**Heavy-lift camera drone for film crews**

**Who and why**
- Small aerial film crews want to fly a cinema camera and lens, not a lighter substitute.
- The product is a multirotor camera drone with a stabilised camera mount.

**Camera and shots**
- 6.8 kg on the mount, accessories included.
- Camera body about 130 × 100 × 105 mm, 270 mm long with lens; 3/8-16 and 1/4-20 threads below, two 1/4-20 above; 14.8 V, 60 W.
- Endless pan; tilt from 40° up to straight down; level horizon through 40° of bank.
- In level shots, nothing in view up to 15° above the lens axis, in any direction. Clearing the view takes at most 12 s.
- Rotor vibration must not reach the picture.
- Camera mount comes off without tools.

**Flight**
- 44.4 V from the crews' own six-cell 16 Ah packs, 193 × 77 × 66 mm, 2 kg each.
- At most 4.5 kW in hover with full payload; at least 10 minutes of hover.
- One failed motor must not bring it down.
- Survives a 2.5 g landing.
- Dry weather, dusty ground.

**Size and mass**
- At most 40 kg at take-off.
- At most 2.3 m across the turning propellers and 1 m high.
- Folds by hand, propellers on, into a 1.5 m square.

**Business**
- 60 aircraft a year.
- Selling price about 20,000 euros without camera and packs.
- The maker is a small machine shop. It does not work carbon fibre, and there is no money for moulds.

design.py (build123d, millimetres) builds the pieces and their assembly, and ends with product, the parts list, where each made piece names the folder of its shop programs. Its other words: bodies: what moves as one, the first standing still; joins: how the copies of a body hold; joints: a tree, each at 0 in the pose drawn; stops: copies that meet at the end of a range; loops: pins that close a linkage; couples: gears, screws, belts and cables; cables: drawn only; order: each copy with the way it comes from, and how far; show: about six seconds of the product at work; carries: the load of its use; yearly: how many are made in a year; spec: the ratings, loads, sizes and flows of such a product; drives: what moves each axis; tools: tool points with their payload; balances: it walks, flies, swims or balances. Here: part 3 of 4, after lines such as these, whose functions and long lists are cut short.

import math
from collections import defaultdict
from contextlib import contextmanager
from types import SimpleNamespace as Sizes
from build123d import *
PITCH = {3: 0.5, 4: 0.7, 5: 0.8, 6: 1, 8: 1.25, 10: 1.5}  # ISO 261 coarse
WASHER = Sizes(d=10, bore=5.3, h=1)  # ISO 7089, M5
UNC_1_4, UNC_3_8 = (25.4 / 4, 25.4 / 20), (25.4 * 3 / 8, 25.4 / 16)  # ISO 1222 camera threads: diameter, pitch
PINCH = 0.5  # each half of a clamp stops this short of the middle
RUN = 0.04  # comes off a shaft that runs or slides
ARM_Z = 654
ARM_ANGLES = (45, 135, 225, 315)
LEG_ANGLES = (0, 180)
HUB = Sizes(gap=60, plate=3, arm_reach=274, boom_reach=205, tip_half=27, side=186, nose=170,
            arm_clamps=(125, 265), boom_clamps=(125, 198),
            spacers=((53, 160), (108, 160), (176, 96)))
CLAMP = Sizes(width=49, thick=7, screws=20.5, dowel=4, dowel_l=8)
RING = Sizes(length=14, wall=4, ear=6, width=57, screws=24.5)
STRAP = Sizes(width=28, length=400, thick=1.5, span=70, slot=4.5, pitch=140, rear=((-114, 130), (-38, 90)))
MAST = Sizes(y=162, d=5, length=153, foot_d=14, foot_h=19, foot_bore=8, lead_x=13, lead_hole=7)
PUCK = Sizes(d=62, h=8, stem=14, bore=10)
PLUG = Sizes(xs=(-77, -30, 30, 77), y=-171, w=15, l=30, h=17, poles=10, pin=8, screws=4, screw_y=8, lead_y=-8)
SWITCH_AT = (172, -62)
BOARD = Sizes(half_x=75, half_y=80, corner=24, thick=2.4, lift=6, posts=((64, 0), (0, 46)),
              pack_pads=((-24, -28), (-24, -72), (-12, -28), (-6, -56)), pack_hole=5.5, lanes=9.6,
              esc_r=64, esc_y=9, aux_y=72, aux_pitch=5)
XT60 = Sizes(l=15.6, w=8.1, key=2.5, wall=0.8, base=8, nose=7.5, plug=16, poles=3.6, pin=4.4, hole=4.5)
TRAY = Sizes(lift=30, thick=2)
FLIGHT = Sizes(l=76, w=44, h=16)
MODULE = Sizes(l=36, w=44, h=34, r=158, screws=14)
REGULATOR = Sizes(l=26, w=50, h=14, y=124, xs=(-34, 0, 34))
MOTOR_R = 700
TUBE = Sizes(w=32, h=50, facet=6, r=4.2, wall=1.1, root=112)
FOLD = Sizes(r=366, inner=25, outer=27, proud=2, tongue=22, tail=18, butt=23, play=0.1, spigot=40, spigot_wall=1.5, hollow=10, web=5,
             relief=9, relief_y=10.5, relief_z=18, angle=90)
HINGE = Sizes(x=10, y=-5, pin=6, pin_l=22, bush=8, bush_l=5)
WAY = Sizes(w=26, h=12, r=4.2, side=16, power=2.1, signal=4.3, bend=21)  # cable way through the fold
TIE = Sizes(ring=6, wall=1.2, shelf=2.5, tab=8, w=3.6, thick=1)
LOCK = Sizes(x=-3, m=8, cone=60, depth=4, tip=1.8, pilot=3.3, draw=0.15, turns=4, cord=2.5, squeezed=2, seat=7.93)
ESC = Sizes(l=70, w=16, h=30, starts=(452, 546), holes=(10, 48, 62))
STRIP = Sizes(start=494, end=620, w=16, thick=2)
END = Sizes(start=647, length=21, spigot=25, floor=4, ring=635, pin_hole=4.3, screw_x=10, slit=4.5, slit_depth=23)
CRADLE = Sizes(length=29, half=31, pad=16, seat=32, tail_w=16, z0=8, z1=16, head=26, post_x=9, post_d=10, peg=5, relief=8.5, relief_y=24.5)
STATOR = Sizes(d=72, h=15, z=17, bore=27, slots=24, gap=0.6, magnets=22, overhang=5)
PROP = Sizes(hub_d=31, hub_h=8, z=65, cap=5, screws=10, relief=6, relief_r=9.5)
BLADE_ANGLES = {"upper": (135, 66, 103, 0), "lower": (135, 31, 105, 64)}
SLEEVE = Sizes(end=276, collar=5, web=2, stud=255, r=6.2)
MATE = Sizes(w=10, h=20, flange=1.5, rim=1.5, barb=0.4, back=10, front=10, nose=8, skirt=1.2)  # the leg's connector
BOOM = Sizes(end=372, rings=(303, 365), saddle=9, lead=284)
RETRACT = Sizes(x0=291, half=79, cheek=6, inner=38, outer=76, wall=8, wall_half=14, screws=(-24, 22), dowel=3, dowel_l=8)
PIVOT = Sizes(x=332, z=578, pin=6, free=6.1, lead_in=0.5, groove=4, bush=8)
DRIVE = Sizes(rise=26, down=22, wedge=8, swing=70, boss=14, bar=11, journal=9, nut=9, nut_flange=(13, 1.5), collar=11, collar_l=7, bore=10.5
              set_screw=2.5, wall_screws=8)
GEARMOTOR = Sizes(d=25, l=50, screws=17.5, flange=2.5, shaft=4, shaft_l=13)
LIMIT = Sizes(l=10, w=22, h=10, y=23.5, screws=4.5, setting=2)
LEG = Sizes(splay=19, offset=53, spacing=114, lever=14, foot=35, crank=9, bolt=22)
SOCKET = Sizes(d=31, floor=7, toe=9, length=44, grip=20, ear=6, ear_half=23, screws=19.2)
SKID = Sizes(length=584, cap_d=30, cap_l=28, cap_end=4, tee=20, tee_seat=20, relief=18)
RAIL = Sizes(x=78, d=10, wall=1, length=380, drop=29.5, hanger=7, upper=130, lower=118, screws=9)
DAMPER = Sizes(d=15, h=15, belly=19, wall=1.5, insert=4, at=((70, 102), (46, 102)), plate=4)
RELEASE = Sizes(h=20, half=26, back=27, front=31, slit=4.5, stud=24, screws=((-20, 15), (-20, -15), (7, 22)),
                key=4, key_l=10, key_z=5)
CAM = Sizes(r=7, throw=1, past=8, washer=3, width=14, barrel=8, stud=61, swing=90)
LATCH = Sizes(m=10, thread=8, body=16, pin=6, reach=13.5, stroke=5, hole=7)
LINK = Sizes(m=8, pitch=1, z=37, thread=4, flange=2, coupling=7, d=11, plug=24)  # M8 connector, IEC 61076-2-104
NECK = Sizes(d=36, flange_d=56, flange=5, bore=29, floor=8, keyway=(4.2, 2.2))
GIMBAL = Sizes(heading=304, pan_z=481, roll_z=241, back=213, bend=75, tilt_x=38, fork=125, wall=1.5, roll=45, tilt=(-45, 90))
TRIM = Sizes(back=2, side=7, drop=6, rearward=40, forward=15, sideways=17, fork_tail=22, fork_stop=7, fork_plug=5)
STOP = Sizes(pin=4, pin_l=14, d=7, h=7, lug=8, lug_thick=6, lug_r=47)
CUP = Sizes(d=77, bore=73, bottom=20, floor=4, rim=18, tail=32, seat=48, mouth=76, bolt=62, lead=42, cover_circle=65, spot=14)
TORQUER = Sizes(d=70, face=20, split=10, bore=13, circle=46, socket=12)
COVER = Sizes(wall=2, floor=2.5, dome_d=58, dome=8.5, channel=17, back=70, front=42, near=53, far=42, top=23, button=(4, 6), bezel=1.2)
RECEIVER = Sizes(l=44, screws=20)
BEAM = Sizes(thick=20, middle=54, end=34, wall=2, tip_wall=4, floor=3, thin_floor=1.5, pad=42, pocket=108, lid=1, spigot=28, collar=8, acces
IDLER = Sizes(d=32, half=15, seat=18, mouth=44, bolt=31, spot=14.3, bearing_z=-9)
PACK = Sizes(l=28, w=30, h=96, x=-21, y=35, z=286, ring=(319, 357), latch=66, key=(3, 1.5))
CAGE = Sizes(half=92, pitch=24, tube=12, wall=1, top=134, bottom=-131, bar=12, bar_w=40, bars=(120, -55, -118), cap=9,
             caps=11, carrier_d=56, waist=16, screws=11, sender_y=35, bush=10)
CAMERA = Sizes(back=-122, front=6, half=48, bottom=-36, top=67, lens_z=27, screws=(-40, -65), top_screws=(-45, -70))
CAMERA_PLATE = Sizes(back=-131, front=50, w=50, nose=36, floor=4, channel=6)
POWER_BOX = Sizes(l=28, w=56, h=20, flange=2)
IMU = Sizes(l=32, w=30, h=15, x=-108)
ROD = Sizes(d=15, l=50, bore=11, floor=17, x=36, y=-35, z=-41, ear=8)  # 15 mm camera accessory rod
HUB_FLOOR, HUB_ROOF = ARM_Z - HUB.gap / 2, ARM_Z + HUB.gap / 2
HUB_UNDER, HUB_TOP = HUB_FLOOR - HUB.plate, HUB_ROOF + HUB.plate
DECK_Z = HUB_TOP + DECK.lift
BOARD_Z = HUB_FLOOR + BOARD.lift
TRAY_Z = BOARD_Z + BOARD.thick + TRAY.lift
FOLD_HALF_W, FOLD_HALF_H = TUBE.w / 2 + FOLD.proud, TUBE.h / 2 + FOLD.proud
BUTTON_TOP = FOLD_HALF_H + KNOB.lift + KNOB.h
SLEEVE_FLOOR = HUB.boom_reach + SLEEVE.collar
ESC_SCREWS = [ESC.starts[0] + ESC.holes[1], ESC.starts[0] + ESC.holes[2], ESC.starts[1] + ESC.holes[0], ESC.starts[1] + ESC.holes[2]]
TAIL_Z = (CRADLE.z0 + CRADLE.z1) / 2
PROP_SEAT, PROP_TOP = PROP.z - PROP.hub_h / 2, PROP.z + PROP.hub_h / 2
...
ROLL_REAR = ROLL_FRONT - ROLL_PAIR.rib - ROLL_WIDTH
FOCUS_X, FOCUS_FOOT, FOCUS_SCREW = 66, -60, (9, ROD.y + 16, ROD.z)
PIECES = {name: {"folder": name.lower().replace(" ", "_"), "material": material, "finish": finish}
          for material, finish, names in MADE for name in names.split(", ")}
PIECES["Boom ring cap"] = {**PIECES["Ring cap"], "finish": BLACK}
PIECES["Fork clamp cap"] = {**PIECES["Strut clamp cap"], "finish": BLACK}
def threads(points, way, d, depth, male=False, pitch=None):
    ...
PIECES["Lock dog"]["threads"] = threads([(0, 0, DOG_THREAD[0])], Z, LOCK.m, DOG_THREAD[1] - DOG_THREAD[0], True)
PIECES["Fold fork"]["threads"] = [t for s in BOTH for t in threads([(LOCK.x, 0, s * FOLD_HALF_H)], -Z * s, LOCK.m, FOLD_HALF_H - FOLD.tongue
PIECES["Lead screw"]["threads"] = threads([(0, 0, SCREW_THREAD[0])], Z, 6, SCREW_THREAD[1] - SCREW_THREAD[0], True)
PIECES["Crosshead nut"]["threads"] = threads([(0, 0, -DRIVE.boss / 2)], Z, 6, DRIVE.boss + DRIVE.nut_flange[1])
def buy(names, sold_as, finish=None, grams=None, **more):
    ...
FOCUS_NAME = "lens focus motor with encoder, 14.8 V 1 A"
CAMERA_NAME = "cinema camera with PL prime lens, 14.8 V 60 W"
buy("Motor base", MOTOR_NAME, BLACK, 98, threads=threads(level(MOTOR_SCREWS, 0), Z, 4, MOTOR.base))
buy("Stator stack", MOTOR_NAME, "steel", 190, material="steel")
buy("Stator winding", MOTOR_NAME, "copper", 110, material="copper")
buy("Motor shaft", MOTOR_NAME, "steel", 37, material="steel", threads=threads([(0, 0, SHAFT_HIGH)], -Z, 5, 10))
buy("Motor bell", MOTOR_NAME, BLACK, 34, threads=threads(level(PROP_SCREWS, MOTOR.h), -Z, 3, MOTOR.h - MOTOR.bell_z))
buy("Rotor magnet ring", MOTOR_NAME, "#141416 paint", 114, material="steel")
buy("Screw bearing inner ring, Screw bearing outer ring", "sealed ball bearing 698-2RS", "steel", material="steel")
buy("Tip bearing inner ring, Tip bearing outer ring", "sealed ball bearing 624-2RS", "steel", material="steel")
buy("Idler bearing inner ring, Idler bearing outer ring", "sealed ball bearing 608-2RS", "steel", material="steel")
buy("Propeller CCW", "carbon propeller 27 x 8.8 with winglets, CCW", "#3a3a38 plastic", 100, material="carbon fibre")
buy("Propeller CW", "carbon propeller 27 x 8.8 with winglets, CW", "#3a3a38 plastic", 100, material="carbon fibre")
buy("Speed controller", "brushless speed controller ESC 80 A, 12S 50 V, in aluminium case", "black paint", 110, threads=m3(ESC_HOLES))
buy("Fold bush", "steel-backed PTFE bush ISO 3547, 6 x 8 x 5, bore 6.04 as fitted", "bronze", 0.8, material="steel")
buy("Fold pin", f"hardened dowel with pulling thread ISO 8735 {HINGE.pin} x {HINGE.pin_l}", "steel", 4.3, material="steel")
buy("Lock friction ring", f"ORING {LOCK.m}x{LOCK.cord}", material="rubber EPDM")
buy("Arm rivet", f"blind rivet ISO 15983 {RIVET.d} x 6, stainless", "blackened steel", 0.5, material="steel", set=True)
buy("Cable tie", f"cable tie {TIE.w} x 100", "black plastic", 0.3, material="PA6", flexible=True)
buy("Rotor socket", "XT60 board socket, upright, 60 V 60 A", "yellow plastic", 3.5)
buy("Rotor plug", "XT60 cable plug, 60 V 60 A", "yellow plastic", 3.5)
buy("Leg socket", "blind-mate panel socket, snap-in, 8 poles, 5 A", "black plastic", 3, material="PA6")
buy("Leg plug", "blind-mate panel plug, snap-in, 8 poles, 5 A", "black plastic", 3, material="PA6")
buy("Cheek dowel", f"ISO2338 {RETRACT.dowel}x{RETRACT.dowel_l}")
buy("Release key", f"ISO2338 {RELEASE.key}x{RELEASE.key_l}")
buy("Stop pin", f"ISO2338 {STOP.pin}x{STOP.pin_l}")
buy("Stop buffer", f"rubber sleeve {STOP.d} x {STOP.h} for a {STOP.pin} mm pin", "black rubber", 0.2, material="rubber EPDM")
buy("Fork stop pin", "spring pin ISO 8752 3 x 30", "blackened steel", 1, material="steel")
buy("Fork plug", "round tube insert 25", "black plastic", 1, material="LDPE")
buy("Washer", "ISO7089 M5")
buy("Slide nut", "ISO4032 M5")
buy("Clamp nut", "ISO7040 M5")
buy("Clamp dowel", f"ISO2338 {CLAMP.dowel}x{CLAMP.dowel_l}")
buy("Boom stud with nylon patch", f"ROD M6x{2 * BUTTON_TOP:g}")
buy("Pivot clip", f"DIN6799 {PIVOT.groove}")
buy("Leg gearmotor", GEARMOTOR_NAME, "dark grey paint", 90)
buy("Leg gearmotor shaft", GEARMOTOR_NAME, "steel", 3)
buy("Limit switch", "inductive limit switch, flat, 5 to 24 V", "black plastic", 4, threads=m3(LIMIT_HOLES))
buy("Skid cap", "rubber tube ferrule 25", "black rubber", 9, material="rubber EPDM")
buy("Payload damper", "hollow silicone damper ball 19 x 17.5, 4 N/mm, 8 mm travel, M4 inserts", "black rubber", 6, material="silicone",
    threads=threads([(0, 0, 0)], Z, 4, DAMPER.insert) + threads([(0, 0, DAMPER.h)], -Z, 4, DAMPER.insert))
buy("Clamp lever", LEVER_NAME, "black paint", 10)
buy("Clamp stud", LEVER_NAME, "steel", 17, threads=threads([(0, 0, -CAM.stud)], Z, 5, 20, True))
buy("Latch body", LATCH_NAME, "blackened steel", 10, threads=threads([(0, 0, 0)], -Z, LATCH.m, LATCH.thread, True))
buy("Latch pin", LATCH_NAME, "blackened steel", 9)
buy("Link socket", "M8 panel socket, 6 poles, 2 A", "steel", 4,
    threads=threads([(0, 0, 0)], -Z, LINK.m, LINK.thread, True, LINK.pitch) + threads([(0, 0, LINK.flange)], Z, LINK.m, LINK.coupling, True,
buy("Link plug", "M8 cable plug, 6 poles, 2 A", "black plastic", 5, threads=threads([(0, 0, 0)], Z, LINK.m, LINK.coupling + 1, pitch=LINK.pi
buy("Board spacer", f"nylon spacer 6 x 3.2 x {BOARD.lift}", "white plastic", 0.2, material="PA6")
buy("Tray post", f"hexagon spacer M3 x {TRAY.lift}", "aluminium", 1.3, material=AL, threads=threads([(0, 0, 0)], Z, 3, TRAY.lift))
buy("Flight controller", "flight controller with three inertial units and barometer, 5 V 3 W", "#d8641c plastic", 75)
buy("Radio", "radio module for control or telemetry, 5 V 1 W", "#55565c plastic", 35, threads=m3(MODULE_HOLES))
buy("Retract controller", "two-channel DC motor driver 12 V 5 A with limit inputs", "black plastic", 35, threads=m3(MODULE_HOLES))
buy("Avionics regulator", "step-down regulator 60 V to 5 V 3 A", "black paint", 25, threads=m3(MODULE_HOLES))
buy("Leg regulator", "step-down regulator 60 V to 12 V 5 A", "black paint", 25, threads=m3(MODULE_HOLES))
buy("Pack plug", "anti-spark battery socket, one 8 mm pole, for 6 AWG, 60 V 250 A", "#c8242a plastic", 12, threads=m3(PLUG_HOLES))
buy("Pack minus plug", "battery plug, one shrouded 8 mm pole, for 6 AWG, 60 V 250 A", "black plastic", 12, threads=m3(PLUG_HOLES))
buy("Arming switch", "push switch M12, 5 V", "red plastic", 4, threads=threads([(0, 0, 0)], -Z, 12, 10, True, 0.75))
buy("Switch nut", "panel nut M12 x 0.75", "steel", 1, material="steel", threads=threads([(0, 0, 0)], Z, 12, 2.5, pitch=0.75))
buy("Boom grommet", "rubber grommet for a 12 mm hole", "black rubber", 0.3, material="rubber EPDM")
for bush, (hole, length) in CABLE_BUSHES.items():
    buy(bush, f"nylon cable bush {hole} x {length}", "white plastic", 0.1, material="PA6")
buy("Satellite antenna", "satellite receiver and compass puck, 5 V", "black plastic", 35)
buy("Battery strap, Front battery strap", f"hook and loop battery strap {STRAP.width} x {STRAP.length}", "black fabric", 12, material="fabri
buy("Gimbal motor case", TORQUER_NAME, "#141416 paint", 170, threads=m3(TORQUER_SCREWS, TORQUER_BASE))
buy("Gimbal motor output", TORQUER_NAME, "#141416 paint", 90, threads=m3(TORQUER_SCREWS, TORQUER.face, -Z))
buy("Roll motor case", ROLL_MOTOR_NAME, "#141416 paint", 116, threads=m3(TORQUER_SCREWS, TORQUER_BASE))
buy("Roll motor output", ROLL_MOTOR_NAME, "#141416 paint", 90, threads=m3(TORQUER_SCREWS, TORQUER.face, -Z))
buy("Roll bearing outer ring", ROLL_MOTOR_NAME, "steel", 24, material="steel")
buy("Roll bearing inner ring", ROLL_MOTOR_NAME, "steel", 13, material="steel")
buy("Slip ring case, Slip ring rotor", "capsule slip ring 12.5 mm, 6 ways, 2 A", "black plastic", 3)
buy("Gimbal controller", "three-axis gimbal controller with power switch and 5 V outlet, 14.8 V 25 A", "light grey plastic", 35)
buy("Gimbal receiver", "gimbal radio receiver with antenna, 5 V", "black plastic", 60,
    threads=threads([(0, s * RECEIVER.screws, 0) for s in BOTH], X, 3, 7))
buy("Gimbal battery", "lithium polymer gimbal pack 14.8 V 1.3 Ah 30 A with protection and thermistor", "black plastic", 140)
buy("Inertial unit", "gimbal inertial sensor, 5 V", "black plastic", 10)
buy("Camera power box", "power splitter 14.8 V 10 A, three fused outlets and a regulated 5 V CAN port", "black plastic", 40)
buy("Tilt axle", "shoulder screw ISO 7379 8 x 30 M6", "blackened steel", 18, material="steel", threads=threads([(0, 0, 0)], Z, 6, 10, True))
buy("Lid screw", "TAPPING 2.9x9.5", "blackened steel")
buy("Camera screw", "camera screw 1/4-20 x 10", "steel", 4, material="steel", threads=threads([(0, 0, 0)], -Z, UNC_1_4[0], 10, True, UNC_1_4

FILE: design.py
buy("Large camera screw", "camera screw 3/8-16 x 10", "steel", 9, material="steel", threads=threads([(0, 0, 0)], -Z, UNC_3_8[0], 10, True, UNC_3_8[1]))
buy("Camera body", CAMERA_NAME, "#1c1d1f paint", 2500,
    threads=threads([(CAMERA.screws[0], 0, CAMERA.bottom)], Z, UNC_3_8[0], 8, pitch=UNC_3_8[1]) + threads([(CAMERA.screws[1], 0, CAMERA.bottom)], Z, UNC_1_4[0], 8, pitch=UNC_1_4[1])
    + threads([(x, 0, CAMERA.top) for x in CAMERA.top_screws], -Z, UNC_1_4[0], 8, pitch=UNC_1_4[1]))
buy("Lens mount", CAMERA_NAME, "steel", 300)
buy("Lens", CAMERA_NAME, "#141416 paint", 1600)
buy("Focus drive", FOCUS_NAME, "black paint", 110, threads=threads([FOCUS_SCREW], Z, 4, 7))
buy("Focus drive can", FOCUS_NAME, "#3c74c0 anodised", 80)
buy("Focus drive end", FOCUS_NAME, "aluminium", 10)
buy("Video sender", "video sender and lens controller, 14.8 V 8 W", "black plastic", 400,
    threads=threads([(0, s * CAGE.sender_y, 0) for s in BOTH], -X, 5, 11))

# ================================================================ placing: each copy with its body and its step of the order
PLACES, BODIES, SCREWS = defaultdict(list), defaultdict(list, frame=[]), {}
JOINS, JOINTS, STOPS, LOOPS, COUPLES, DRIVES, CABLES, ORDER = ([] for _ in range(8))
BENCHES = [ORDER]
WORLD, FLIP = Location(), Rot(180, 0, 0)


def at(frame, *point):
    return [round(v, 4) for v in (frame * Pos(*point)).position]


def toward(frame, way):
    return [round(v, 6) for v in (frame * Pos(way)).position - frame.position]


def facing(point, way):
    return Plane(point, z_dir=way).location


class Station:
    """Puts copies on one body, at places given in one frame."""

    def __init__(self, frame, body):
        self.frame, self.body = frame, body

    def place(self, piece, spot=WORLD):
        PLACES[piece].append(self.frame * spot)
        BODIES[self.body].append(f"{piece}-{len(PLACES[piece])}")
        return BODIES[self.body][-1]

    def step(self, copies, way=Z, travel=60):
        BENCHES[-1].append({"put": copies, "from": toward(self.frame, way), "travel": travel} if BENCHES[-1] else {"put": copies})
        return copies

    def put(self, piece, spot=WORLD, way=Z, travel=60):
        return self.step([self.place(piece, spot)], way, travel)[0]

    def put_all(self, piece, spots, way=Z, travel=60):
        return self.step([self.place(piece, spot) for spot in spots], way, travel)

    def screw(self, m, length, points, way, standard="ISO7380", sunk=0):
        """Screws whose heads bear at the points and look along way."""
        kind = {"ISO7380": "Button screw", "ISO4762": "Cap screw", "ISO4026": "Set screw", "ISO10642": "Countersunk screw"}[standard]
        piece = f"{kind} M{m}x{length}, thread lock"
        PIECES[piece], SCREWS[piece] = {"bought": f"{standard} M{m}x{length}"}, (standard, m, length)
        return self.put_all(piece, [facing(p, way) for p in points], way, length + sunk + 2)

    @contextmanager
    def aside(self, name, way=Z, travel=60):
        """What is put within is built on the bench and then comes in as one."""
        BENCHES.append([])
        yield
        steps = BENCHES.pop()
        bench = BENCHES[-1]
        step = {"put": [f"@{name}"], "from": toward(self.frame, way), "travel": travel} if bench else {"put": [f"@{name}"]}
        bench += [{"group": name, "steps": steps}, step]


def join(how, one, *others):
    JOINS.extend([one, other, how] for other in others)


def joint(name, kind, on, frame, axis, **more):
    JOINTS.append({"name": name, "type": kind, "on": on, "moves": name, "at": at(frame), "axis": toward(frame, axis), **more})


def bearing(name, fixed, turning, spot, way, seat):
    """Presses a bearing into its seat and gives its inner ring."""
    outer, inner = fixed.step([fixed.place(f"{name} outer ring", spot), turning.place(f"{name} inner ring", spot)], way, 25)
    join("press", outer, seat)
    return inner


def course(runs):
    """runs: (station, points...); a point may end in the direction that the cable has there. Gives body, place and direction."""
    stops = [(station, point) for station, *points in runs for point in points]
    spots = [Vector(at(station.frame, *point[:3])) for station, point in stops]
    legs = [(b - a).normalized() for a, b in zip(spots, spots[1:])]
    ways = [legs[0], *((a + b).normalized() for a, b in zip(legs, legs[1:])), legs[-1]]
    return [(station.body, spot, Vector(toward(station.frame, Vector(point[3]).normalized())) if len(point) > 3 else way)
            for (station, point), spot, way in zip(stops, spots, ways)]


def lay(d, colour, stops):
    CABLES.append({"d": d, "finish": colour if " " in colour else f"{colour} rubber",
                   "through": [[body, *([round(v, 4) for v in vector] for vector in (spot, way))] for body, spot, way in stops]})


def cable(d, colour, *runs):
    lay(d, colour, course(runs))


BUS_CORES, BUS_R = ((2.5, "black"), (2.5, "black"), (2, "black")), 1.45  # two of 16 AWG, and the CAN pair


def bus(*runs, cores=BUS_CORES):
    """Single cores side by side along one course."""
    stops = course(runs)
    sides = [Plane((0, 0, 0), z_dir=stops[0][2]).x_dir]
    for (*_, before), (*_, way) in zip(stops, stops[1:]):
        sides.append(sides[-1] - (before + way) * (sides[-1].dot(way) / (1 + before.dot(way))))
    for k, core in enumerate(cores):
        u, v = polar(BUS_R, 120 * k)
        lay(*core, [(body, spot + side * u + way.cross(side) * v, way) for (body, spot, way), side in zip(stops, sides)])


hub = Station(WORLD, "frame")
ARM_FRAMES = [Rot(0, 0, a) * Pos(0, 0, ARM_Z) for a in ARM_ANGLES]
BOOM_FRAMES = [Rot(0, 0, a) * Pos(0, 0, ARM_Z) for a in LEG_ANGLES]
CLAMP_PLACES = [Rot(0, 0, a) * Pos(r, 0, ARM_Z) for a, r in CLAMP_STATIONS]
ROTOR_SOCKETS = [Rot(0, 0, a) * Pos(BOARD.esc_r, s * BOARD.esc_y, BOARD_Z + BOARD.thick) for a in ARM_ANGLES for s in BOTH]
LEVELS = {"upper": WORLD, "lower": FLIP}
PAN = Rot(0, 0, GIMBAL.heading) * Pos(0, 0, GIMBAL.pan_z)
ROLL = Rot(0, 0, GIMBAL.heading) * Pos(0, 0, GIMBAL.roll_z)
TILT = ROLL * Pos(GIMBAL.tilt_x, 0, 0)
CAGE_FRAME = TILT * Pos(0, 0, -TRIM.drop)
CAMERA_FRAME = CAGE_FRAME * Pos(-TRIM.back, -TRIM.side, 0)
ROLL_CUP = ROLL * Plane((-GIMBAL.back, 0, 0), x_dir=-Z, z_dir=X).location
TILT_CUP = TILT * Plane((0, GIMBAL.fork, 0), x_dir=X, z_dir=-Y).location
TILT_IDLER = TILT * Plane((0, -GIMBAL.fork, 0), x_dir=X, z_dir=Y).location


def spin(n, deck):
    """1 where the rotor turns anticlockwise, seen from above."""
    return (1 if n % 2 else -1) * (1 if deck == "upper" else -1)


def motor_frame(n, deck):
    return ARM_FRAMES[n - 1] * Pos(MOTOR_R, 0, 0) * LEVELS[deck] * Pos(0, 0, CRADLE.seat)


def put_clamp_halves(piece, side):
    halves = hub.put_all(piece, [place * side for place in CLAMP_PLACES])
    dowels = hub.put_all("Clamp dowel", [place * side * Pos(0, 0, HUB.gap / 2 - CLAMP.dowel_l) for place in CLAMP_PLACES])
    JOINS.extend([dowel, half, "press"] for dowel, half in zip(dowels, halves))


def open_hub():
    hub.put("Bottom plate", Pos(0, 0, HUB_UNDER))
    put_clamp_halves("Hub saddle", FLIP)
    hub.put_all("Hub spacer", [Pos(*p, HUB_FLOOR) for p in SPACERS])
    hub.screw(3, 8, level(CLAMP_SCREWS + SPACERS, HUB_UNDER), -Z)
    hub.put_all("Rail hanger", [Pos(x, y, RAIL_Z) * Rot(0, 0, 180 * (x < 0)) for x, y in quartered([(RAIL.x, RAIL.upper)])], -Z)
    hub.screw(3, 10, level(UPPER_HANGER_SCREWS, HUB_FLOOR), Z)
    hub.put_all("Radio", [Rot(0, 0, a) * Pos(MODULE.r, 0, HUB_FLOOR) for a in RADIO_ANGLES])
    hub.put("Retract controller", Rot(0, 0, RETRACT_CONTROLLER_ANGLE) * Pos(MODULE.r, 0, HUB_FLOOR))
    hub.put_all("Avionics regulator", [Pos(x, REGULATOR.y, HUB_FLOOR) for x in REGULATOR.xs[:2]])
    hub.put("Leg regulator", Pos(REGULATOR.xs[2], REGULATOR.y, HUB_FLOOR))
    hub.screw(3, 8, level(MODULE_SCREWS + REGULATOR_SCREWS, HUB_UNDER), -Z)
    hub.put_all("Board spacer", [Pos(*p, HUB_FLOOR) for p in BOARD_POSTS])
    with hub.aside("board"):
        board = hub.put("Distribution board", Pos(0, 0, BOARD_Z))
        sockets = hub.put_all("Rotor socket", ROTOR_SOCKETS)
    join("solder", board, *sockets)
    hub.put_all("Tray post", [Pos(*p, BOARD_Z + BOARD.thick) for p in BOARD_POSTS])
    hub.screw(3, 16, level(BOARD_POSTS, HUB_UNDER), -Z)
    tray = hub.put("Controller tray", Pos(0, 0, TRAY_Z))
    hub.screw(3, 8, level(BOARD_POSTS, TRAY_Z + TRAY.thick), Z)
    join("glue", hub.put("Flight controller", Pos(0, 0, TRAY_Z + TRAY.thick)), tray)  # damping foam tape, which peels off
    return sockets


def build_motor(n, deck):
    name, frame = f"{deck} rotor {n}", motor_frame(n, deck)
    fixed, rotor = Station(frame, f"arm fold {n}"), Station(frame, name)
    with fixed.aside(f"{deck} motor {n}", Z, 30):
        stator = [fixed.place(piece) for piece in ("Motor base", "Stator stack", "Stator winding")]
        bell = [rotor.place(piece, blade_turn(n, deck)) for piece in ("Motor bell", "Motor shaft", "Rotor magnet ring")]
        fixed.step(stator + bell)
        fixed.put("Motor cradle", Pos(0, 0, -CRADLE.seat), -Z)
        fixed.screw(4, 12, level(MOTOR_SCREWS, CRADLE.head - CRADLE.seat), -Z, "ISO4762")
    joint(name, "hinge", fixed.body, frame * LEVELS[deck], Z * spin(n, deck))
    DRIVES.append({"joint": name, "by": [stator[0], bell[0]], "rated": 2, "peak": 3.5, "speed": 4800 * 6})


def blade_turn(n, deck):
    return Rot(0, 0, (BLADE_ANGLES[deck][n - 1] - ARM_ANGLES[n - 1]) * (1 if deck == "upper" else -1))


def fit_propeller(n, deck):
    rotor = Station(motor_frame(n, deck) * blade_turn(n, deck), f"{deck} rotor {n}")
    rotor.put("Propeller adapter", travel=30)
    rotor.put("Propeller CCW" if spin(n, deck) > 0 else "Propeller CW", Pos(0, 0, PROP.z) * LEVELS[deck], travel=20)
    rotor.put("Propeller cap", Pos(0, 0, PROP_TOP), travel=20)
    rotor.screw(3, 30, level(PROP_SCREWS, PROP_TOP + PROP.cap), Z)
    rotor.screw(5, 12, [(0, 0, PROP_TOP + PROP.cap)], Z, "ISO4762")


def rivet(station, mouth, way):
    """Four rivets hold each bonded spigot, and would bear the arm without the bond."""
    for s in BOTH:
        station.put_all("Arm rivet", [facing((x, 0, s * TUBE.h / 2), Z * s) for x in rivet_places(mouth, way)], Z * s, 10)


def fit_lock(name, frame, fork, tongue):
    """A thumb screw with a cone point; a squeezed rubber ring under its button keeps it from working loose."""
    lock = Station(frame, name)
    with lock.aside(name, Z, 30):
        dog = lock.put("Lock dog")
        join("press", dog, lock.put("Lock button", Pos(0, 0, DOG_THREAD[1])))  # on a knurl
        ring = lock.put("Lock friction ring", Pos(0, 0, FOLD_HALF_H + LOCK.squeezed / 2), -Z)
    joint(name, "screw", "frame", frame, Z, pitch=PITCH[LOCK.m], range=[0, 360 * DOG_TURNS], comes_out=True, holds_by=[ring, fork])
    STOPS.append({"joint": name, "at": 0, "between": [dog, tongue]})
    return dog


def build_arm(n):
    frame, fold, locks = ARM_FRAMES[n - 1], f"arm fold {n}", {f"{deck} fold lock {n}": side for deck, side in LEVELS.items()}
    pivot, hinge = Pos(FOLD.r, 0, 0), Pos(FOLD.r + HINGE.x, HINGE.y, 0)
    inner, outer = Station(frame, "frame"), Station(frame, fold)
    with inner.aside(f"arm {n}", Z, 200):
        root, fork = inner.put("Inner arm tube"), inner.put("Fold fork", pivot, X)
        rivet(inner, FOLD.r - FOLD.inner, -1)
        clamp = inner.put("Cable clamp", Pos(TUBE.root, 0, 0), -X)
        with outer.aside(f"outer arm {n}", X):
            boom = outer.put("Outer arm tube")
            for start in ESC.starts:
                outer.put("Speed controller", Pos(start + ESC.l / 2, 0, TUBE.wall - TUBE.h / 2), X, 220)
            outer.put("Heat sink strip", Pos(0, 0, -TUBE.h / 2 - STRIP.thick), -Z)
            outer.screw(3, 8, [(x, 0, -TUBE.h / 2 - STRIP.thick) for x in ESC_SCREWS], -Z)
            tongue = outer.put("Fold tongue", pivot, -X)
            rivet(outer, FOLD.r + FOLD.outer, 1)
            outer.put("Arm end plug", Pos(END.start, 0, 0), X)
            for side in LEVELS.values():
                join("press", Station(frame * hinge * side, fold).put("Fold bush", Pos(0, 0, WAY.h / 2)), tongue)
            rings = outer.put("Ring base", Pos(END.ring, 0, 0) * FLIP, -Z), outer.put("Ring cap", Pos(END.ring, 0, 0))
            outer.screw(3, 12, [(END.ring, s * RING.screws, RING.ear) for s in BOTH], Z, "ISO4762")
            outer.screw(4, 8, [(END.ring, 0, -TUBE.h / 2 - RING.wall - 1)], -Z, "ISO4026")
            with outer.aside(f"motor pair {n}", X):
                build_motor(n, "lower")
                outer.put("Cradle post", Pos(MOTOR_R + CRADLE.post_x, 0, 0))
                build_motor(n, "upper")
            for side in BOTH:
                outer.screw(4, 16, [(END.start + END.screw_x, side * (TUBE.w / 2 + 1), s * TAIL_Z) for s in BOTH], Y * side)
        for side in LEVELS.values():
            join("press", Station(frame * hinge * side, "frame").put("Fold pin", Pos(0, 0, WAY.h / 2)), fork)
        dogs = [fit_lock(name, frame * pivot * Pos(LOCK.x, 0, 0) * side, fork, tongue) for name, side in locks.items()]
        tie = inner.place("Cable tie", Pos(TUBE.root - TIE.tab + 2, 0, 0))
        BENCHES[-1].append({"put": [tie], "in_place": "tied"})
    join("glue", root, fork, clamp)
    join("glue", boom, tongue)
    join("tie", tie, clamp)
    join("clamp", boom, *rings)
    blades_in_line = {f"{deck} rotor {n}": (ARM_ANGLES[n - 1] - BLADE_ANGLES[deck][n - 1]) * spin(n, deck) % 180 for deck in LEVELS}
    joint(fold, "hinge", "frame", frame * hinge, -Z, range=[0, FOLD.angle], holds_by=[dogs[0], tongue],
          after={**dict.fromkeys(locks, 360 * LOCK.turns), **blades_in_line})
    STOPS.extend({"joint": fold, "at": end, "between": [tongue, fork]} for end in (0, FOLD.angle))


def build_side_boom(n):
    side = Station(BOOM_FRAMES[n - 1], "frame")
    with side.aside(f"side boom {n}"):
        sleeve = side.put("Boom sleeve")
        join("snap", side.put("Leg socket", Pos(SLEEVE_FLOOR, 0, 0), X, 80), sleeve)
        join("glue", side.put("Side boom", way=-X), sleeve)


def close_hub(sockets):
    """Long screws through the top plate draw each cap down on its tube."""
    plugs = hub.put_all("Rotor plug", [place * Pos(0, 0, XT60.base) for place in ROTOR_SOCKETS])
    JOINS.extend([plug, socket, "press"] for plug, socket in zip(plugs, sockets))
    put_clamp_halves("Hub clamp cap", WORLD)
    with hub.aside("hub roof"):
        hub.put("Top plate", Pos(0, 0, HUB_ROOF))
        hub.put_all("Deck standoff", [Pos(*p, HUB_TOP) for p in DECK_POSTS])
        for piece, poles in (("Pack plug", PACK_POLES[::2]), ("Pack minus plug", PACK_POLES[1::2])):
            hub.put_all(piece, [Pos(x, PLUG.y, HUB_TOP) for x in poles])
        foot = hub.put("Mast foot", Pos(0, MAST.y, HUB_TOP))
        hub.screw(3, 8, level(DECK_POSTS + PLUG_SCREWS + [(0, MAST.y)], HUB_ROOF), -Z)
        hub.put("Arming switch", Pos(*SWITCH_AT, HUB_TOP))
        hub.put("Switch nut", Pos(*SWITCH_AT, HUB_ROOF) * FLIP, -Z)
    hub.screw(3, 40, level(CLAMP_SCREWS, HUB_TOP), Z, "ISO4762")
    hub.screw(3, 8, level(SPACERS, HUB_TOP), Z)
    deck = hub.put("Battery deck", Pos(0, 0, DECK_Z))
    hub.screw(3, 8, level(DECK_POSTS, DECK_Z + HUB.plate), Z, "ISO10642")
    front = opposed(STRAP.rear)[len(STRAP.rear):]
    straps = [hub.place("Front battery strap" if p in front else "Battery strap", Pos(*p, DECK_Z + HUB.plate)) for p in STRAPS]
    ORDER.append({"put": straps, "in_place": "threaded"})
    JOINS.extend([strap, deck, "tie"] for strap in straps)  # each closes on itself by hook and loop
    mast_z = HUB_TOP + MAST.foot_h - MAST.foot_bore
    join("glue", hub.put("Mast", Pos(0, MAST.y, mast_z)), foot, hub.put("Satellite antenna", Pos(0, MAST.y, mast_z + MAST.length - PUCK.bore)))


def clamp_strut(leg, place, holder, strut, piece="Strut clamp cap"):
    """Closes a socket or tee, whose half clamp starts at place, with its cap."""
    side = Station(leg.frame * place * Rot(0, 0, 180), leg.body)
    cap = side.put(piece, way=X, travel=25)
    side.screw(3, 12, [(SOCKET.ear, s * SOCKET.screws, SOCKET.grip / 2) for s in BOTH], X, "ISO4762")
    join("clamp", strut, holder, cap)

def build_leg(n):
    name, pivot = f"leg retract {n}", Rot(0, 0, LEG_ANGLES[n - 1]) * Pos(PIVOT.x, 0, PIVOT.z)
    side, unit, leg = Station(BOOM_FRAMES[n - 1], "frame"), Station(pivot, "frame"), Station(pivot * Rot(0, -LEG.splay, 0), name)
    line = pivot * Pos(0, 0, DRIVE.rise)
    drive, screw, nut = Station(line, "frame"), Station(line, f"lead screw {n}"), Station(line, f"crosshead {n}")
    lying, cheeks = Rot(0, 90, 0), []

    def fix_cheeks(y):
        dowels = unit.put_all("Cheek dowel", [Pos(0, s * y, CHEEK_TOP + HUB.plate - RETRACT.dowel_l) for s in BOTH])
        JOINS.extend([dowel, held, "press"] for dowel, held in zip(dowels, cheeks[-2:]))
        unit.screw(3, 10, level(CHEEK_SCREWS[y], CHEEK_TOP + HUB.plate), Z)

    with unit.aside(f"leg {n}", X, 70):
        unit.put("Retract plate", Pos(0, 0, CHEEK_TOP))
        saddles = side.put_all("Boom saddle", [Pos(x, 0, 0) * FLIP for x in BOOM.rings])
        unit.screw(3, 10, level(SADDLE_SCREWS, CHEEK_TOP), -Z)
        unit.put_all("Limit switch", [Pos(*p, CHEEK_TOP) * FLIP for p in LIMIT_PLACES], -Z)
        unit.screw(3, 8, level(LIMIT_SCREWS, CHEEK_TOP + HUB.plate), Z)
        with unit.aside(f"leg drive {n}", -Z):
            crosshead = nut.put("Crosshead", Pos(CROSSHEAD_DOWN, 0, 0) * Rot(90, 0, 0))
            bronze = nut.put("Crosshead nut", Pos(CROSSHEAD_DOWN, 0, 0) * lying, X)
            join("press", bronze, crosshead)
            spindle = screw.put("Lead screw", lying, -X)
            with drive.aside(f"motor wall {n}", -X):
                wall = drive.put("Motor wall", Pos(CHEEK_IN, 0, 0))
                join("press", spindle, bearing("Screw bearing", drive, screw, Pos(SCREW_ENDS[0], 0, 0) * lying, X, wall))
            with drive.aside(f"thrust wall {n}", X):
                wall = drive.put("Thrust wall", Pos(CHEEK_OUT, 0, 0) * Rot(0, 0, 180))
                join("press", spindle, bearing("Tip bearing", drive, screw, Pos(SCREW_THREAD[1], 0, 0) * lying, -X, wall))
            motor, shaft = drive.step([drive.place("Leg gearmotor", Pos(CHEEK_IN, 0, 0)), screw.place("Leg gearmotor shaft", Pos(CHEEK_IN, 0, 0))], -X)
            drive.screw(3, 8, [(CHEEK_IN - GEARMOTOR.flange, s * GEARMOTOR.screws, 0) for s in BOTH], -X)
            screw.screw(3, 4, [(SCREW_COLLAR + DRIVE.set_screw, 0, DRIVE.collar / 2)], Z, "ISO4026")
            for s in BOTH:
                cheeks.append(unit.put("Inner cheek", Pos(0, s * RETRACT.inner, 0), Y * s))
                unit.screw(3, 12, [(x, s * (RETRACT.inner + RETRACT.cheek / 2), z) for x, z in WALL_SCREWS], Y * s, "ISO4762")
        fix_cheeks(RETRACT.inner)
        tracks = [s * LEG.spacing / 2 for s in BOTH]
        sockets = []
        for s, y in zip(BOTH, tracks):
            with leg.aside(f"lever {n}{'ab'[s < 0]}", Y * s):
                lever = leg.put("Leg lever", Pos(0, y, 0))
                for face in BOTH:
                    join("press", leg.put("Pivot bush", facing((0, y + face * LEG.lever / 2, 0), Y * face), Y * face), lever)
                sockets.append(leg.put("Strut socket", Pos(-LEG.offset, y, -LEG.foot) * FLIP, -Z))
                leg.screw(5, 12, [(LEVER_BOLTS[0], y, 2 - LEG.foot - SOCKET.floor)], -Z, "ISO4762")
                leg.screw(5, 16, [(LEVER_BOLTS[1], y, -LEG.foot - SOCKET.toe)], -Z, "ISO4762")
            cheeks.append(unit.put("Outer cheek", Pos(0, s * RETRACT.outer, 0), Y * s))
        fix_cheeks(RETRACT.outer)
        unit.put("Pivot pin", Rot(90, 0, 0), Y, 180)
        unit.put_all("Pivot clip", [Plane((0, s * (RETRACT.half + 0.25), 0), x_dir=Z, z_dir=Y * s).location for s in BOTH], -Z, 20)
        struts = leg.put_all("Strut", [Pos(-LEG.offset, y, SKID.tee_seat - LEG_LENGTH) for y in tracks], -Z)
        for y, socket, strut in zip(tracks, sockets, struts):
            clamp_strut(leg, Pos(-LEG.offset, y, SOCKET.grip - SOCKET.length - LEG.foot) * FLIP, socket, strut)
        with leg.aside(f"skid {n}", -Z):
            skid = leg.put("Skid", facing((-LEG.offset, -SKID.length / 2, -LEG_LENGTH), Y))
            tees = [leg.put("Skid tee", Pos(-LEG.offset, y, -LEG_LENGTH) * Rot(0, 0, 180), Y * s, 280) for s, y in zip(BOTH, tracks)]
            for s in BOTH:
                join("press", leg.put("Skid cap", facing((-LEG.offset, s * SKID.length / 2, -LEG_LENGTH), -Y * s), Y * s), skid)
        join("glue", skid, *tees)
        for y, tee, strut in zip(tracks, tees, struts):
            clamp_strut(leg, Pos(-LEG.offset, y, SKID.tee_seat - LEG_LENGTH) * Rot(0, 0, 180), tee, strut)
        with side.aside(f"leg boom {n}"):
            boom = side.put("Leg boom")
            side.put("Boom grommet", Pos(BOOM.lead, 0, -TUBE.h / 2), -Z, 10)
            bulkhead = side.put("Leg bulkhead", way=-X)
            join("glue", bulkhead, boom)
            join("snap", side.put("Leg plug", Pos(BULKHEAD_X, 0, 0) * Rot(0, 0, 180), -X), bulkhead)
        join("clamp", boom, *saddles, *side.put_all("Boom ring cap", [Pos(x, 0, 0) for x in BOOM.rings]))
        side.screw(3, 12, [(x, s * RING.screws, RING.ear) for x in BOOM.rings for s in BOTH], Z, "ISO4762")
    side.put("Thumb nut", Pos(SLEEVE.stud, 0, -FOLD_HALF_H) * FLIP, Y)
    side.put("Boom stud with nylon patch", Pos(SLEEVE.stud, 0, BUTTON_TOP), Z, 80)
    side.put("Thumb nut", Pos(SLEEVE.stud, 0, FOLD_HALF_H), Z, 15)
    stroke = CROSSHEAD_DOWN - CROSSHEAD_UP
    joint(name, "hinge", "frame", pivot, -Y, range=[0, DRIVE.swing])
    joint(nut.body, "slide", "frame", line * Pos(CROSSHEAD_DOWN, 0, 0), -X, range=[0, stroke])
    joint(screw.body, "hinge", "frame", line, X)
    crank = Vector(math.cos(SLOT_DOWN), 0, math.sin(SLOT_DOWN))
    LOOPS.append({"type": "slot", "between": [name, nut.body], "at": at(line, CROSSHEAD_DOWN, tracks[0], 0), "axis": toward(line, Y), "along": toward(line, crank)})
    COUPLES.append({"follows": screw.body, "drive": nut.body, "ratio": 360 / PITCH[6], "between": [spindle, bronze]})
    STOPS.extend({"joint": name, "at": end, "between": [crosshead, cheeks[1]]} for end in (0, DRIVE.swing))
    DRIVES.append({"joint": name, "by": [motor, shaft], "rated": 4.5, "peak": 13, "speed": 8})


def build_release():
    base = Pos(0, 0, GIMBAL_PLATE_Z - RELEASE.h)
    cam = base * Plane((RELEASE.stud, -RELEASE.half, RELEASE.h / 2), x_dir=X, z_dir=-Y).location
    latch = base * Plane((-RELEASE.back, 0, RELEASE.h / 2), x_dir=-Y, z_dir=-X).location
    with hub.aside("quick release", -Z):
        clamp = hub.put("Quick release clamp", base)
        join("press", hub.put("Release key", base * facing((0, RELEASE.half, RELEASE.key_z), -Y), Y), clamp)
        plunger = hub.step([hub.place("Latch body", latch), Station(latch, "release latch").place("Latch pin")], -X)
        stud, lever = hub.step([hub.place("Clamp stud", cam), Station(cam, "release lever").place("Clamp lever")], -Y, 70)
        for piece, y in (("Washer", RELEASE.half), ("Clamp nut", RELEASE.half + WASHER.h)):
            hub.put(piece, base * facing((RELEASE.stud, y, RELEASE.h / 2), Y), Y)
    joint("release lever", "hinge", "frame", cam * Pos(0, 0, CAM_PIVOT), Y, range=[0, CAM.swing], holds_by=[stud, lever])
    joint("release latch", "slide", "frame", latch, Z, range=[0, LATCH.stroke], holds_by=plunger)
    STOPS.append({"joint": "release lever", "at": 0, "between": [lever, clamp]})
    STOPS.extend({"joint": "release latch", "at": end, "between": plunger} for end in (0, LATCH.stroke))
    return clamp


def hang_isolator():
    with hub.aside("isolator", -Z):
        hub.put("Gimbal plate", Pos(0, 0, GIMBAL_PLATE_Z))
        clamp = build_release()
        hub.screw(4, 10, level(RELEASE.screws, GIMBAL_PLATE_Z + DAMPER.plate), Z)
        hub.put_all("Payload damper", [Pos(*p, DAMPER_Z) for p in DAMPERS], -Z)
        hub.screw(4, 8, level(DAMPERS, GIMBAL_PLATE_Z + DAMPER.plate), Z)
        hub.put("Damper tray", Pos(0, 0, DAMPER_Z - HUB.plate), -Z)
        hub.screw(4, 8, level(DAMPERS, DAMPER_Z - HUB.plate), -Z)
        hub.put_all("Rail hanger", [Pos(x, y, RAIL_Z) * Rot(0, 0, 180 * (x < 0)) * FLIP for x, y in quartered([(RAIL.x, RAIL.lower)])])
        hub.screw(3, 10, level(LOWER_HANGER_SCREWS, DAMPER_Z - HUB.plate), -Z)
    hub.put_all("Payload rail", [facing((s * RAIL.x, -RAIL.length / 2, RAIL_Z), Y) for s in BOTH], Y, RAIL.length)
    for s in BOTH:
        hub.screw(4, 4, [(s * (RAIL.x + RAIL.d / 2 + 4), end * y, RAIL_Z) for y in (RAIL.upper, RAIL.lower) for end in BOTH], X * s, "ISO4026")
    return clamp


def gimbal_motor(frame, case_body, output_body, twist=0, kind="Gimbal motor", bearings=()):
    """A housing with its motor screwed in; gives the housing's station, the housing, and the motor's two parts."""
    cup, out = Station(frame, case_body), Station(frame * Rot(0, 0, twist), output_body)
    housing = cup.put("Gimbal housing")
    join("glue", cup.put("Housing cable bush", Pos(-CUP.lead - 1, 0, -CUP.bottom), -Z), housing)
    motor = [cup.place(f"{kind} case"), out.place(f"{kind} output")]
    cup.step(motor + [side.place(f"Roll bearing {ring} ring", Pos(0, 0, z)) for z in bearings for side, ring in ((cup, "outer"), (out, "inner"))])
    cup.screw(3, 10, level(TORQUER_SCREWS, -CUP.bottom), -Z)
    return cup, housing, motor


def cover_motor(cup, housing):
    """Closes the roll or the tilt housing, and gives the buffer of its end stop."""
    cup.put("Gimbal motor cover", way=-Z)
    cup.screw(3, 6, level(COVER_SCREWS, -CUP.bottom - COVER.floor), -Z)
    pin = cup.put("Stop pin", Pos(-STOP_R, 0, CUP.rim + STOP.h - STOP.pin_l))
    buffer = cup.put("Stop buffer", Pos(-STOP_R, 0, CUP.rim))
    join("press", pin, housing, buffer)
    return buffer


def drive_gimbal(axis, motor):
    DRIVES.append({"joint": axis, "by": motor, "rated": 0.7, "peak": 2, "speed": 200})


def clamp_cage(cage, side, z, way, holder, tubes):
    """A cap on the two cage tubes of one side; way 1 puts it outside them, -1 inside."""
    station = Station(cage.frame * Pos(0, side * CAGE.half, z) * Rot(0, 0, 0 if side * way > 0 else 180), cage.body)
    cap = station.put("Cage clamp cap", way=Y, travel=15)
    station.screw(4, 16, [(0, CAGE.cap, 0)], Y)
    for held in tubes:
        join("clamp", held, holder, cap)


def rig_camera(camera):
    """The camera on its plate, with the inertial unit, the lens rod and the focus motor."""
    under = CAMERA.bottom - CAMERA_PLATE.floor
    plate = camera.put("Camera plate", Pos(0, 0, CAMERA.bottom - CAMERA_PLATE_THICK))
    rod = camera.put("Lens rod", facing((ROD.x, ROD.y, ROD.z), X), X)
    camera.screw(5, 16, [(ROD.x - ROD.ear, ROD.y, ROD.z)], -X, "ISO4762")
    camera.put_all("Slide nut", [Pos(TRIM.back, s * CAGE.screws, CAMERA.bottom - CAMERA_PLATE.channel) for s in BOTH])
    join("glue", camera.put("Inertial unit", Pos(IMU.x, 0, under) * FLIP, -Z), plate)  # foam tape
    lens = facing((CAMERA.front, 0, CAMERA.lens_z), X)
    camera.step([camera.place("Camera body"), camera.place("Lens mount", lens), camera.place("Lens", lens * Pos(0, 0, 38))])
    for piece, x in zip(("Large camera screw", "Camera screw"), CAMERA.screws):
        camera.put(piece, Pos(x, 0, under) * FLIP, -Z)
    can = Pos(FOCUS_X + 9, ROD.y, FOCUS_FOOT) * FLIP
    focus, *_ = camera.step([camera.place("Focus drive", Pos(FOCUS_X, 0, 0)), camera.place("Focus drive can", can), camera.place("Focus drive end", can)], X, 100)
    camera.screw(4, 12, [Vector(FOCUS_SCREW) + (FOCUS_X, 0, -7)], -Z, "ISO4762")
    join("clamp", focus, rod)


def slide_bar(cage, z, side, length):
    """The bar over (side 1) or under the camera, with the two screws that slide in its slot."""
    bar, face = cage.put("Cage bar", Pos(0, 0, z), Z * side), z + side * CAGE.bar / 2
    places = [(0, s * CAGE.screws - TRIM.side) for s in BOTH]
    cage.put_all("Washer", [facing(p, Z * side) for p in level(places, face)], Z * side)
    cage.screw(5, length, level(places, face + side * WASHER.h), Z * side, "ISO4762")
    return bar


def build_gimbal(release):
    fixed, pan, roll = Station(Pos(0, 0, GIMBAL.pan_z), "frame"), Station(PAN, "pan"), Station(ROLL, "roll")
    tilt, cage, camera = (Station(frame, "tilt") for frame in (TILT, CAGE_FRAME, CAMERA_FRAME))
    with hub.aside("gimbal", -Z, 40):
        arm = pan.put("Pan tube")
        holder = Pos(-GIMBAL.back, 0, PACK.z - GIMBAL.pan_z)
        pockets = pan.put("Battery holder", holder, -Z, 90)
        join("glue", pockets, arm)
        with pan.aside("pan unit", X):
            _, housing, (case, output) = gimbal_motor(PAN, "pan", "frame", 45 - GIMBAL.heading)
        join("glue", housing, arm)
        pan.screw(3, 30, [(-CUP.bolt, -CUP.spot, 0)], -Y)
        drive_gimbal("pan", [output, case])
        with pan.aside("pan cover", -Z):
            cover = pan.put("Pan cover")
            join("glue", pan.put("Gimbal controller", way=Y, travel=20), cover)  # foam tape
            pan.put("Gimbal receiver", Pos(COVER.front, 0, 0), X)
            pan.screw(3, 8, [(COVER.front - COVER.wall, s * RECEIVER.screws, 0) for s in BOTH], -X)
        pan.screw(3, 6, level(COVER_SCREWS, -CUP.bottom - COVER.floor), -Z)
        with fixed.aside("neck"):
            neck = fixed.put("Pan neck", Pos(0, 0, TORQUER.face))
            ring, _ = fixed.step([fixed.place("Slip ring case", Pos(0, 0, TORQUER.face)), pan.place("Slip ring rotor", Pos(0, 0, TORQUER.face))], -Z)
            join("glue", ring, neck)
        fixed.screw(3, 10, level(BEAM_SCREWS, TORQUER.face + NECK.flange), Z)
        pan.put("Pan lid", Pos(0, 0, COVER.top), travel=90)
        pan.put_all("Lid screw", [Pos(*p, COVER.top + COVER.floor) for p in LID_SCREWS])
        link = facing((0, (NECK.d - RUN) / 2, TORQUER.face + LINK.z), Y)
        fixed.put("Link socket", link, Y)

        with pan.aside("roll unit", -Z):
            cup, housing, motor = gimbal_motor(ROLL_CUP, "pan", "roll", 45, "Roll motor", (ROLL_REAR, ROLL_FRONT))
            roll_buffer = cover_motor(cup, housing)
        join("glue", housing, arm)
        cup.screw(3, 30, [(-CUP.bolt, -CUP.spot, 0)], -Y)
        drive_gimbal("roll", motor)
        join("snap", pockets, *pan.put_all("Gimbal battery", [holder * Pos(PACK.x, s * PACK.y, 0) for s in BOTH], travel=80))
        with roll.aside("beam", X):
            beam = roll.put("Roll beam", Pos(BEAM_X, 0, 0))
            join("glue", roll.put("Beam cable bush", facing((BEAM_X, 0, 0), X), X), beam)
            join("glue", roll.put("Roll beam lid", Plane.YZ.offset(BEAM_X + BEAM.thick).location, X), beam)
            ends = [Plane((BEAM_X + BEAM.thick + BEAM.lid, y, z), x_dir=-Z, z_dir=X).location for y, z in BEAM_ENDS]
            sockets = roll.put_all("Fork socket", ends, X)
            join("press", beam, *sockets)
        roll.screw(3, 8, [(BEAM_X + BEAM.floor, y, z) for y, z in BEAM_SCREWS], X, sunk=BEAM.thick)
        forks = [roll.put(piece, Pos(FORK_START, s * GIMBAL.fork, 0) * Rot(0, 90, 0), X, 80) for s, piece in zip(BOTH, ("Motor fork tube", "Idler fork tube"))]
        for end, socket, fork, (y, _) in zip(ends, sockets, forks, BEAM_ENDS):
            join("press", roll.put("Fork stop pin", Pos(FORK_START + TRIM.fork_stop, y, 0)), fork)
            join("press", roll.put("Fork plug", facing((FORK_START, y, 0), X), -X, 10), fork)
            clamp_strut(roll, end * Pos(0, 0, BEAM.collar), socket, fork, "Fork clamp cap")

        with roll.aside("tilt unit", X):
            cup, housing, motor = gimbal_motor(TILT_CUP, "roll", "tilt")
            tilt_buffer = cover_motor(cup, housing)
            carriers = [tilt.put("Tilt carrier", Pos(0, CAGE.half, 0), -Y)]
            join("glue", tilt.put("Carrier cable bush", facing((0, CAGE.half + PINCH, 0), Y), -Y), carriers[0])
            tilt.screw(3, 12, [(x, CAGE.half + CARRIER_THICK - 7, z) for x, z in TORQUER_SCREWS], -Y, "ISO4762")
        join("glue", forks[0], housing)
        cup.screw(3, 30, [(-CUP.bolt, -CUP.spot, 0)], -Y)
        drive_gimbal("tilt", motor)
        idler, axle = Station(TILT_IDLER, "roll"), Station(TILT_IDLER, "tilt")
        with roll.aside("idler unit", X):
            housing = idler.put("Tilt idler")
            ring = bearing("Idler bearing", idler, axle, Pos(0, 0, IDLER.bearing_z), -Z, housing)
            carriers.append(tilt.put("Idler carrier", Pos(0, -CAGE.half, 0) * Rot(0, 0, 180), Y))
            join("glue", axle.put("Tilt axle", Pos(0, 0, TORQUER.face), -Z), ring)  # retaining compound
        join("glue", forks[1], housing)
        idler.screw(3, 30, [(-IDLER.bolt, IDLER.spot, 0)], Y)

        tubes = {}
        for s, holder in zip(BOTH, carriers):
            tubes[s] = cage.put_all("Cage tube", [Pos(e * CAGE.pitch / 2, s * CAGE.half, CAGE.bottom) for e in BOTH], -Y * s, 30)
            for e in BOTH:
                clamp_cage(tilt, s, e * CAGE.caps, -1, holder, tubes[s])
        top, middle, bottom = CAGE.bars
        with cage.aside("camera", -Z, 300):
            rig_camera(camera)
            cage.put("Top bracket", Pos(0, -TRIM.side, CAMERA.top))
            camera.put_all("Camera screw", [Pos(x, 0, CAMERA.top + BRACKET_FLOOR) for x in CAMERA.top_screws])
            bars = [slide_bar(cage, middle, -1, 25)]
        bars += [slide_bar(cage, top, 1, 20), cage.put("Cage bar", Pos(0, 0, bottom), -Z)]
        for bar, z in zip(bars, (middle, top, bottom)):
            for s in BOTH:
                clamp_cage(cage, s, z, 1, bar, tubes[s])
        cage.put("Video sender", Pos(-CAGE.waist / 2, 0, bottom), -Z, 80)
        cage.put("Camera power box", Pos(CAGE.waist / 2, 0, bottom), -Z)
        cage.screw(5, 25, [(CAGE.waist / 2 + POWER_BOX.flange, s * CAGE.sender_y, bottom) for s in BOTH], X, "ISO4762")
    ORDER[-1]["aside"] = {BODIES["release latch"][0]: [-LATCH.stroke, 0, 0]}
    fixed.put("Link plug", link * Pos(0, 0, LINK.flange), Y, 15)
    join("clamp", neck, release)
    joint("pan", "hinge", "frame", PAN, Z)
    joint("roll", "hinge", "pan", ROLL_CUP, Z, range=[-GIMBAL.roll, GIMBAL.roll])
    joint("tilt", "hinge", "roll", TILT, Y, range=list(GIMBAL.tilt))
    STOPS.extend({"joint": "roll", "at": s * GIMBAL.roll, "between": [beam, roll_buffer]} for s in BOTH)
    STOPS.extend({"joint": "tilt", "at": end, "between": [carriers[0], tilt_buffer]} for end in GIMBAL.tilt)


rotor_sockets = open_hub()
for arm_number in range(1, 5):
    build_arm(arm_number)
for leg_number in (1, 2):
    build_side_boom(leg_number)
close_hub(rotor_sockets)
for leg_number in (1, 2):
    build_leg(leg_number)
build_gimbal(hang_isolator())
ROTORS = [(n, deck) for n in range(1, 5) for deck in LEVELS]
for rotor_place in ROTORS:
    fit_propeller(*rotor_place)


# ================================================================ cables
PAD_Z = BOARD_Z + BOARD.thick
FLIGHT_Z = TRAY_Z + TRAY.thick + FLIGHT.h / 2
MODULE_FACE = MODULE.r - MODULE.l / 2
REGULATOR_FACE = REGULATOR.y - REGULATOR.w / 2


def sign(value):
    return math.copysign(1, value)


def s_bend(start, end, way):
    """Two like arcs between parallel runs."""
    a, b = Vector(start), Vector(end)
    chord = (b - a).normalized()
    return (*start, way), (*(a + b) / 2, chord * 2 * chord.dot(way) - way), (*end, way)


def flight_port(x, y, rise=0):
    """A socket in that end of the flight controller which x lies off."""
    return hub, (sign(x) * FLIGHT.l / 2, y, FLIGHT_Z + rise, X * sign(x))


def module_port(angle, y, z, way=X):
    return Station(Rot(0, 0, angle), "frame"), (MODULE_FACE, y, HUB_FLOOR + z, way)


def wire_hub():
    d, y = 8.5, PLUG.y + PLUG.lead_y  # 6 AWG
    z, bend = PAD_Z + d / 2, 3.2 * d
    for k, (x, pad, colour) in enumerate(zip(PACK_POLES, PACK_PADS, ("red", "black") * 4)):
        lane, widest = (k - 3.5) * BOARD.lanes, PACK_PADS[-1][0]
        between_sockets = [(sign(lane) * min(abs(lane), widest), -53, z, Y)] * (pad[1] > -50)
        cable(d, colour, (hub, (x, y, HUB_TOP, -Z), (x, y, z + bend, -Z), *s_bend((x, y + bend, z), (lane, -BOARD.half_y - 10, z), Y),
                          *between_sockets, (*pad, z, Y)))
    for (x, y), colour in zip(AUX_PADS, ("red", "black") * 3):
        cable(2, colour, (hub, (x, y, PAD_Z + 1, Y), (1.6 * x, REGULATOR_FACE, PAD_Z + 1, Y)))
    for x, port in zip(REGULATOR.xs, (-28, 0)):
        cable(3, "black", (hub, (x, REGULATOR_FACE + 6, HUB_FLOOR + REGULATOR.h, Z), (x, 76, FLIGHT_Z, -Y), (port, FLIGHT.w / 2, FLIGHT_Z, -Y)))
    cable(3.5, "black", (hub, (REGULATOR.xs[2], REGULATOR_FACE + 6, HUB_FLOOR + REGULATOR.h, Z), (54, 76, FLIGHT_Z + 8, X - Y * 1.4),
                         (90, 0, FLIGHT_Z + 8, -Y)), module_port(RETRACT_CONTROLLER_ANGLE, -4, 27))
    cable(2.5, "black", flight_port(-1, SENSE_PLUG[1] - 2), (hub, (SENSE_PLUG[0] + 10, SENSE_PLUG[1], FLIGHT_Z, -X), (*SENSE_PLUG, FLIGHT_Z - 10, -Z), (*SENSE_PLUG, PAD_Z, -Z)))
    for angle in (*RADIO_ANGLES, RETRACT_CONTROLLER_ANGLE):
        x, y = polar(1, angle)
        cable(2.5, "black", flight_port(x, 6 * sign(y)), module_port(angle, 0, 22))
    cable(2.5, "black", flight_port(1, -10, 3), (hub, (136, -54, HUB_TOP - 10, X), (SWITCH_AT[0] - 6, SWITCH_AT[1], HUB_TOP - 10, X)))
    puck_z, down = HUB_TOP + MAST.foot_h - MAST.foot_bore + MAST.length - PUCK.bore + PUCK.stem, (MAST.lead_x, MAST.y - 2)
    cable(2.5, "black", (hub, (21, MAST.y - 18, puck_z, (-0.4, 0.35, -1)), (3, MAST.y - 2, puck_z - 45, -Z), (3, MAST.y - 2, DECK_Z + 40, -Z),
                         (*down, DECK_Z + 5, -Z), (*down, HUB_ROOF - 2, -Z), (MAST.lead_x, MAST.y - 17, FLIGHT_Z, -Y), (10, FLIGHT.w / 2, FLIGHT_Z, -Y)))


def wire_arm(n):
    inner, outer = Station(ARM_FRAMES[n - 1], "frame"), Station(ARM_FRAMES[n - 1], f"arm fold {n}")
    first, second = ESC.starts

    def through_the_fold(y, z):
        start = FOLD.r + HINGE.x - HINGE.y - WAY.bend
        return (inner, (TUBE.root - TIE.tab + 1, y, z, X), (start, y, z, X)), (outer, (start + 2 * (WAY.bend + HINGE.y), y, z, X), (first - 36, y, z, X))

    def from_the_plug(pole, y, z):
        top, bend = PAD_Z + XT60.base + XT60.plug - ARM_Z, 13
        return inner, (BOARD.esc_r, pole, top, Z), *s_bend((BOARD.esc_r + bend, pole, top + bend), (TUBE.root - TIE.tab, y, z), X)

    for side, colour in zip(BOTH, ("red fabric", "black fabric")):  # 3 mm leads in braided sleeves, 4 mm over all
        y, pole = side * WAY.power, side * XT60.poles
        cable(4, colour, from_the_plug(pole - BOARD.esc_y, y, -WAY.power), *through_the_fold(y, -WAY.power), (outer, (first, side * 3, -WAY.power, X)))
        cable(4, colour, from_the_plug(pole + BOARD.esc_y, y, WAY.power), *through_the_fold(y, WAY.power),
              (outer, (first - 4, side * 11, 4, X), (first + ESC.l - 1, side * 11, 4, X), (second, side * 4, 0, X)))
    x, y = polar(1, ARM_ANGLES[n - 1])
    cable(2, "white", flight_port(x, 17 * sign(y), 1), *through_the_fold(WAY.signal, 0), (outer, (first, 3, -14, X)))
    cable(2, "white", flight_port(x, 17 * sign(y), 4), *through_the_fold(-WAY.signal, 0),
          (outer, (first - 4, -10, -14, X), (first + ESC.l, -10, -14, X), (second, -3, -14, X)))
    for deck, start in zip(LEVELS, ESC.starts):
        mount = Station(outer.frame * Pos(MOTOR_R, 0, 0) * LEVELS[deck], outer.body)
        for y, wide in ((-4.2, -7.2), (0, 7.2), (4.2, 11.3)):
            out = start + ESC.l - MOTOR_R
            over = [(x - MOTOR_R, y, 8.5, X) for x in (second, second + ESC.l)] * (start == first)
            cable(4, "black", (mount, (out, y, 2.5, X), *over, (-50, y, 3, X), (-28, y, 3, X), (4, wide, 3, X), (24, wide, 3, X),
                               (36.5, wide, 15.5, Z), (26, wide * 0.65, CRADLE.seat + STATOR.z - STATOR.overhang, (-0.2, 0, 1))))


def wire_leg(n):
    side, x = Station(BOOM_FRAMES[n - 1], "frame"), BOOM.lead - 2.5
    under, motor_top = HUB_UNDER - 2 - ARM_Z, PIVOT.z + DRIVE.rise + GEARMOTOR.d / 2 - ARM_Z

    def from_the_hub(d, y, z):
        """Lays the hub's half of a lead, and gives the start of the leg's half, which passes the stud."""
        across = [(hub, (88, -24, ARM_Z + z, Y))] if n == 1 else [(hub, (74, -12, ARM_Z + 2, -X), (-74, -12, ARM_Z + 2, -X))]
        cable(d, "black", module_port(RETRACT_CONTROLLER_ANGLE, y / 2 + 12 - 8 * n, 12 + z / 2, -X), *across,
              (side, (TUBE.root + 6, 0, z, X), (SLEEVE_FLOOR - MATE.back, 0, z, X)))
        return side, (BULKHEAD_X + MATE.back, 0, z, X), (SLEEVE.stud, y, z, X)

    cable(3, "black", from_the_hub(3, 6, 4), (side, (x, 0, -TUBE.h / 2 + 2, -Z), (x, 0, motor_top, -Z)))
    for place, y in LIMIT_PLACES:
        s = sign(y)
        cable(2, "black", from_the_hub(2, 6 * s, 1.5 * s - 3),
              (side, (x, 3 * s, -TUBE.h / 2, -Z), (RETRACT.x0, 5 * s, under, X + Y * 0.3 * s), (RETRACT.x0 + RETRACT.wall + 1, 8 * s, under, X + Y * 0.4 * s),
               (PIVOT.x + place - LIMIT.l / 2, 13 * s, under - 1, X)))
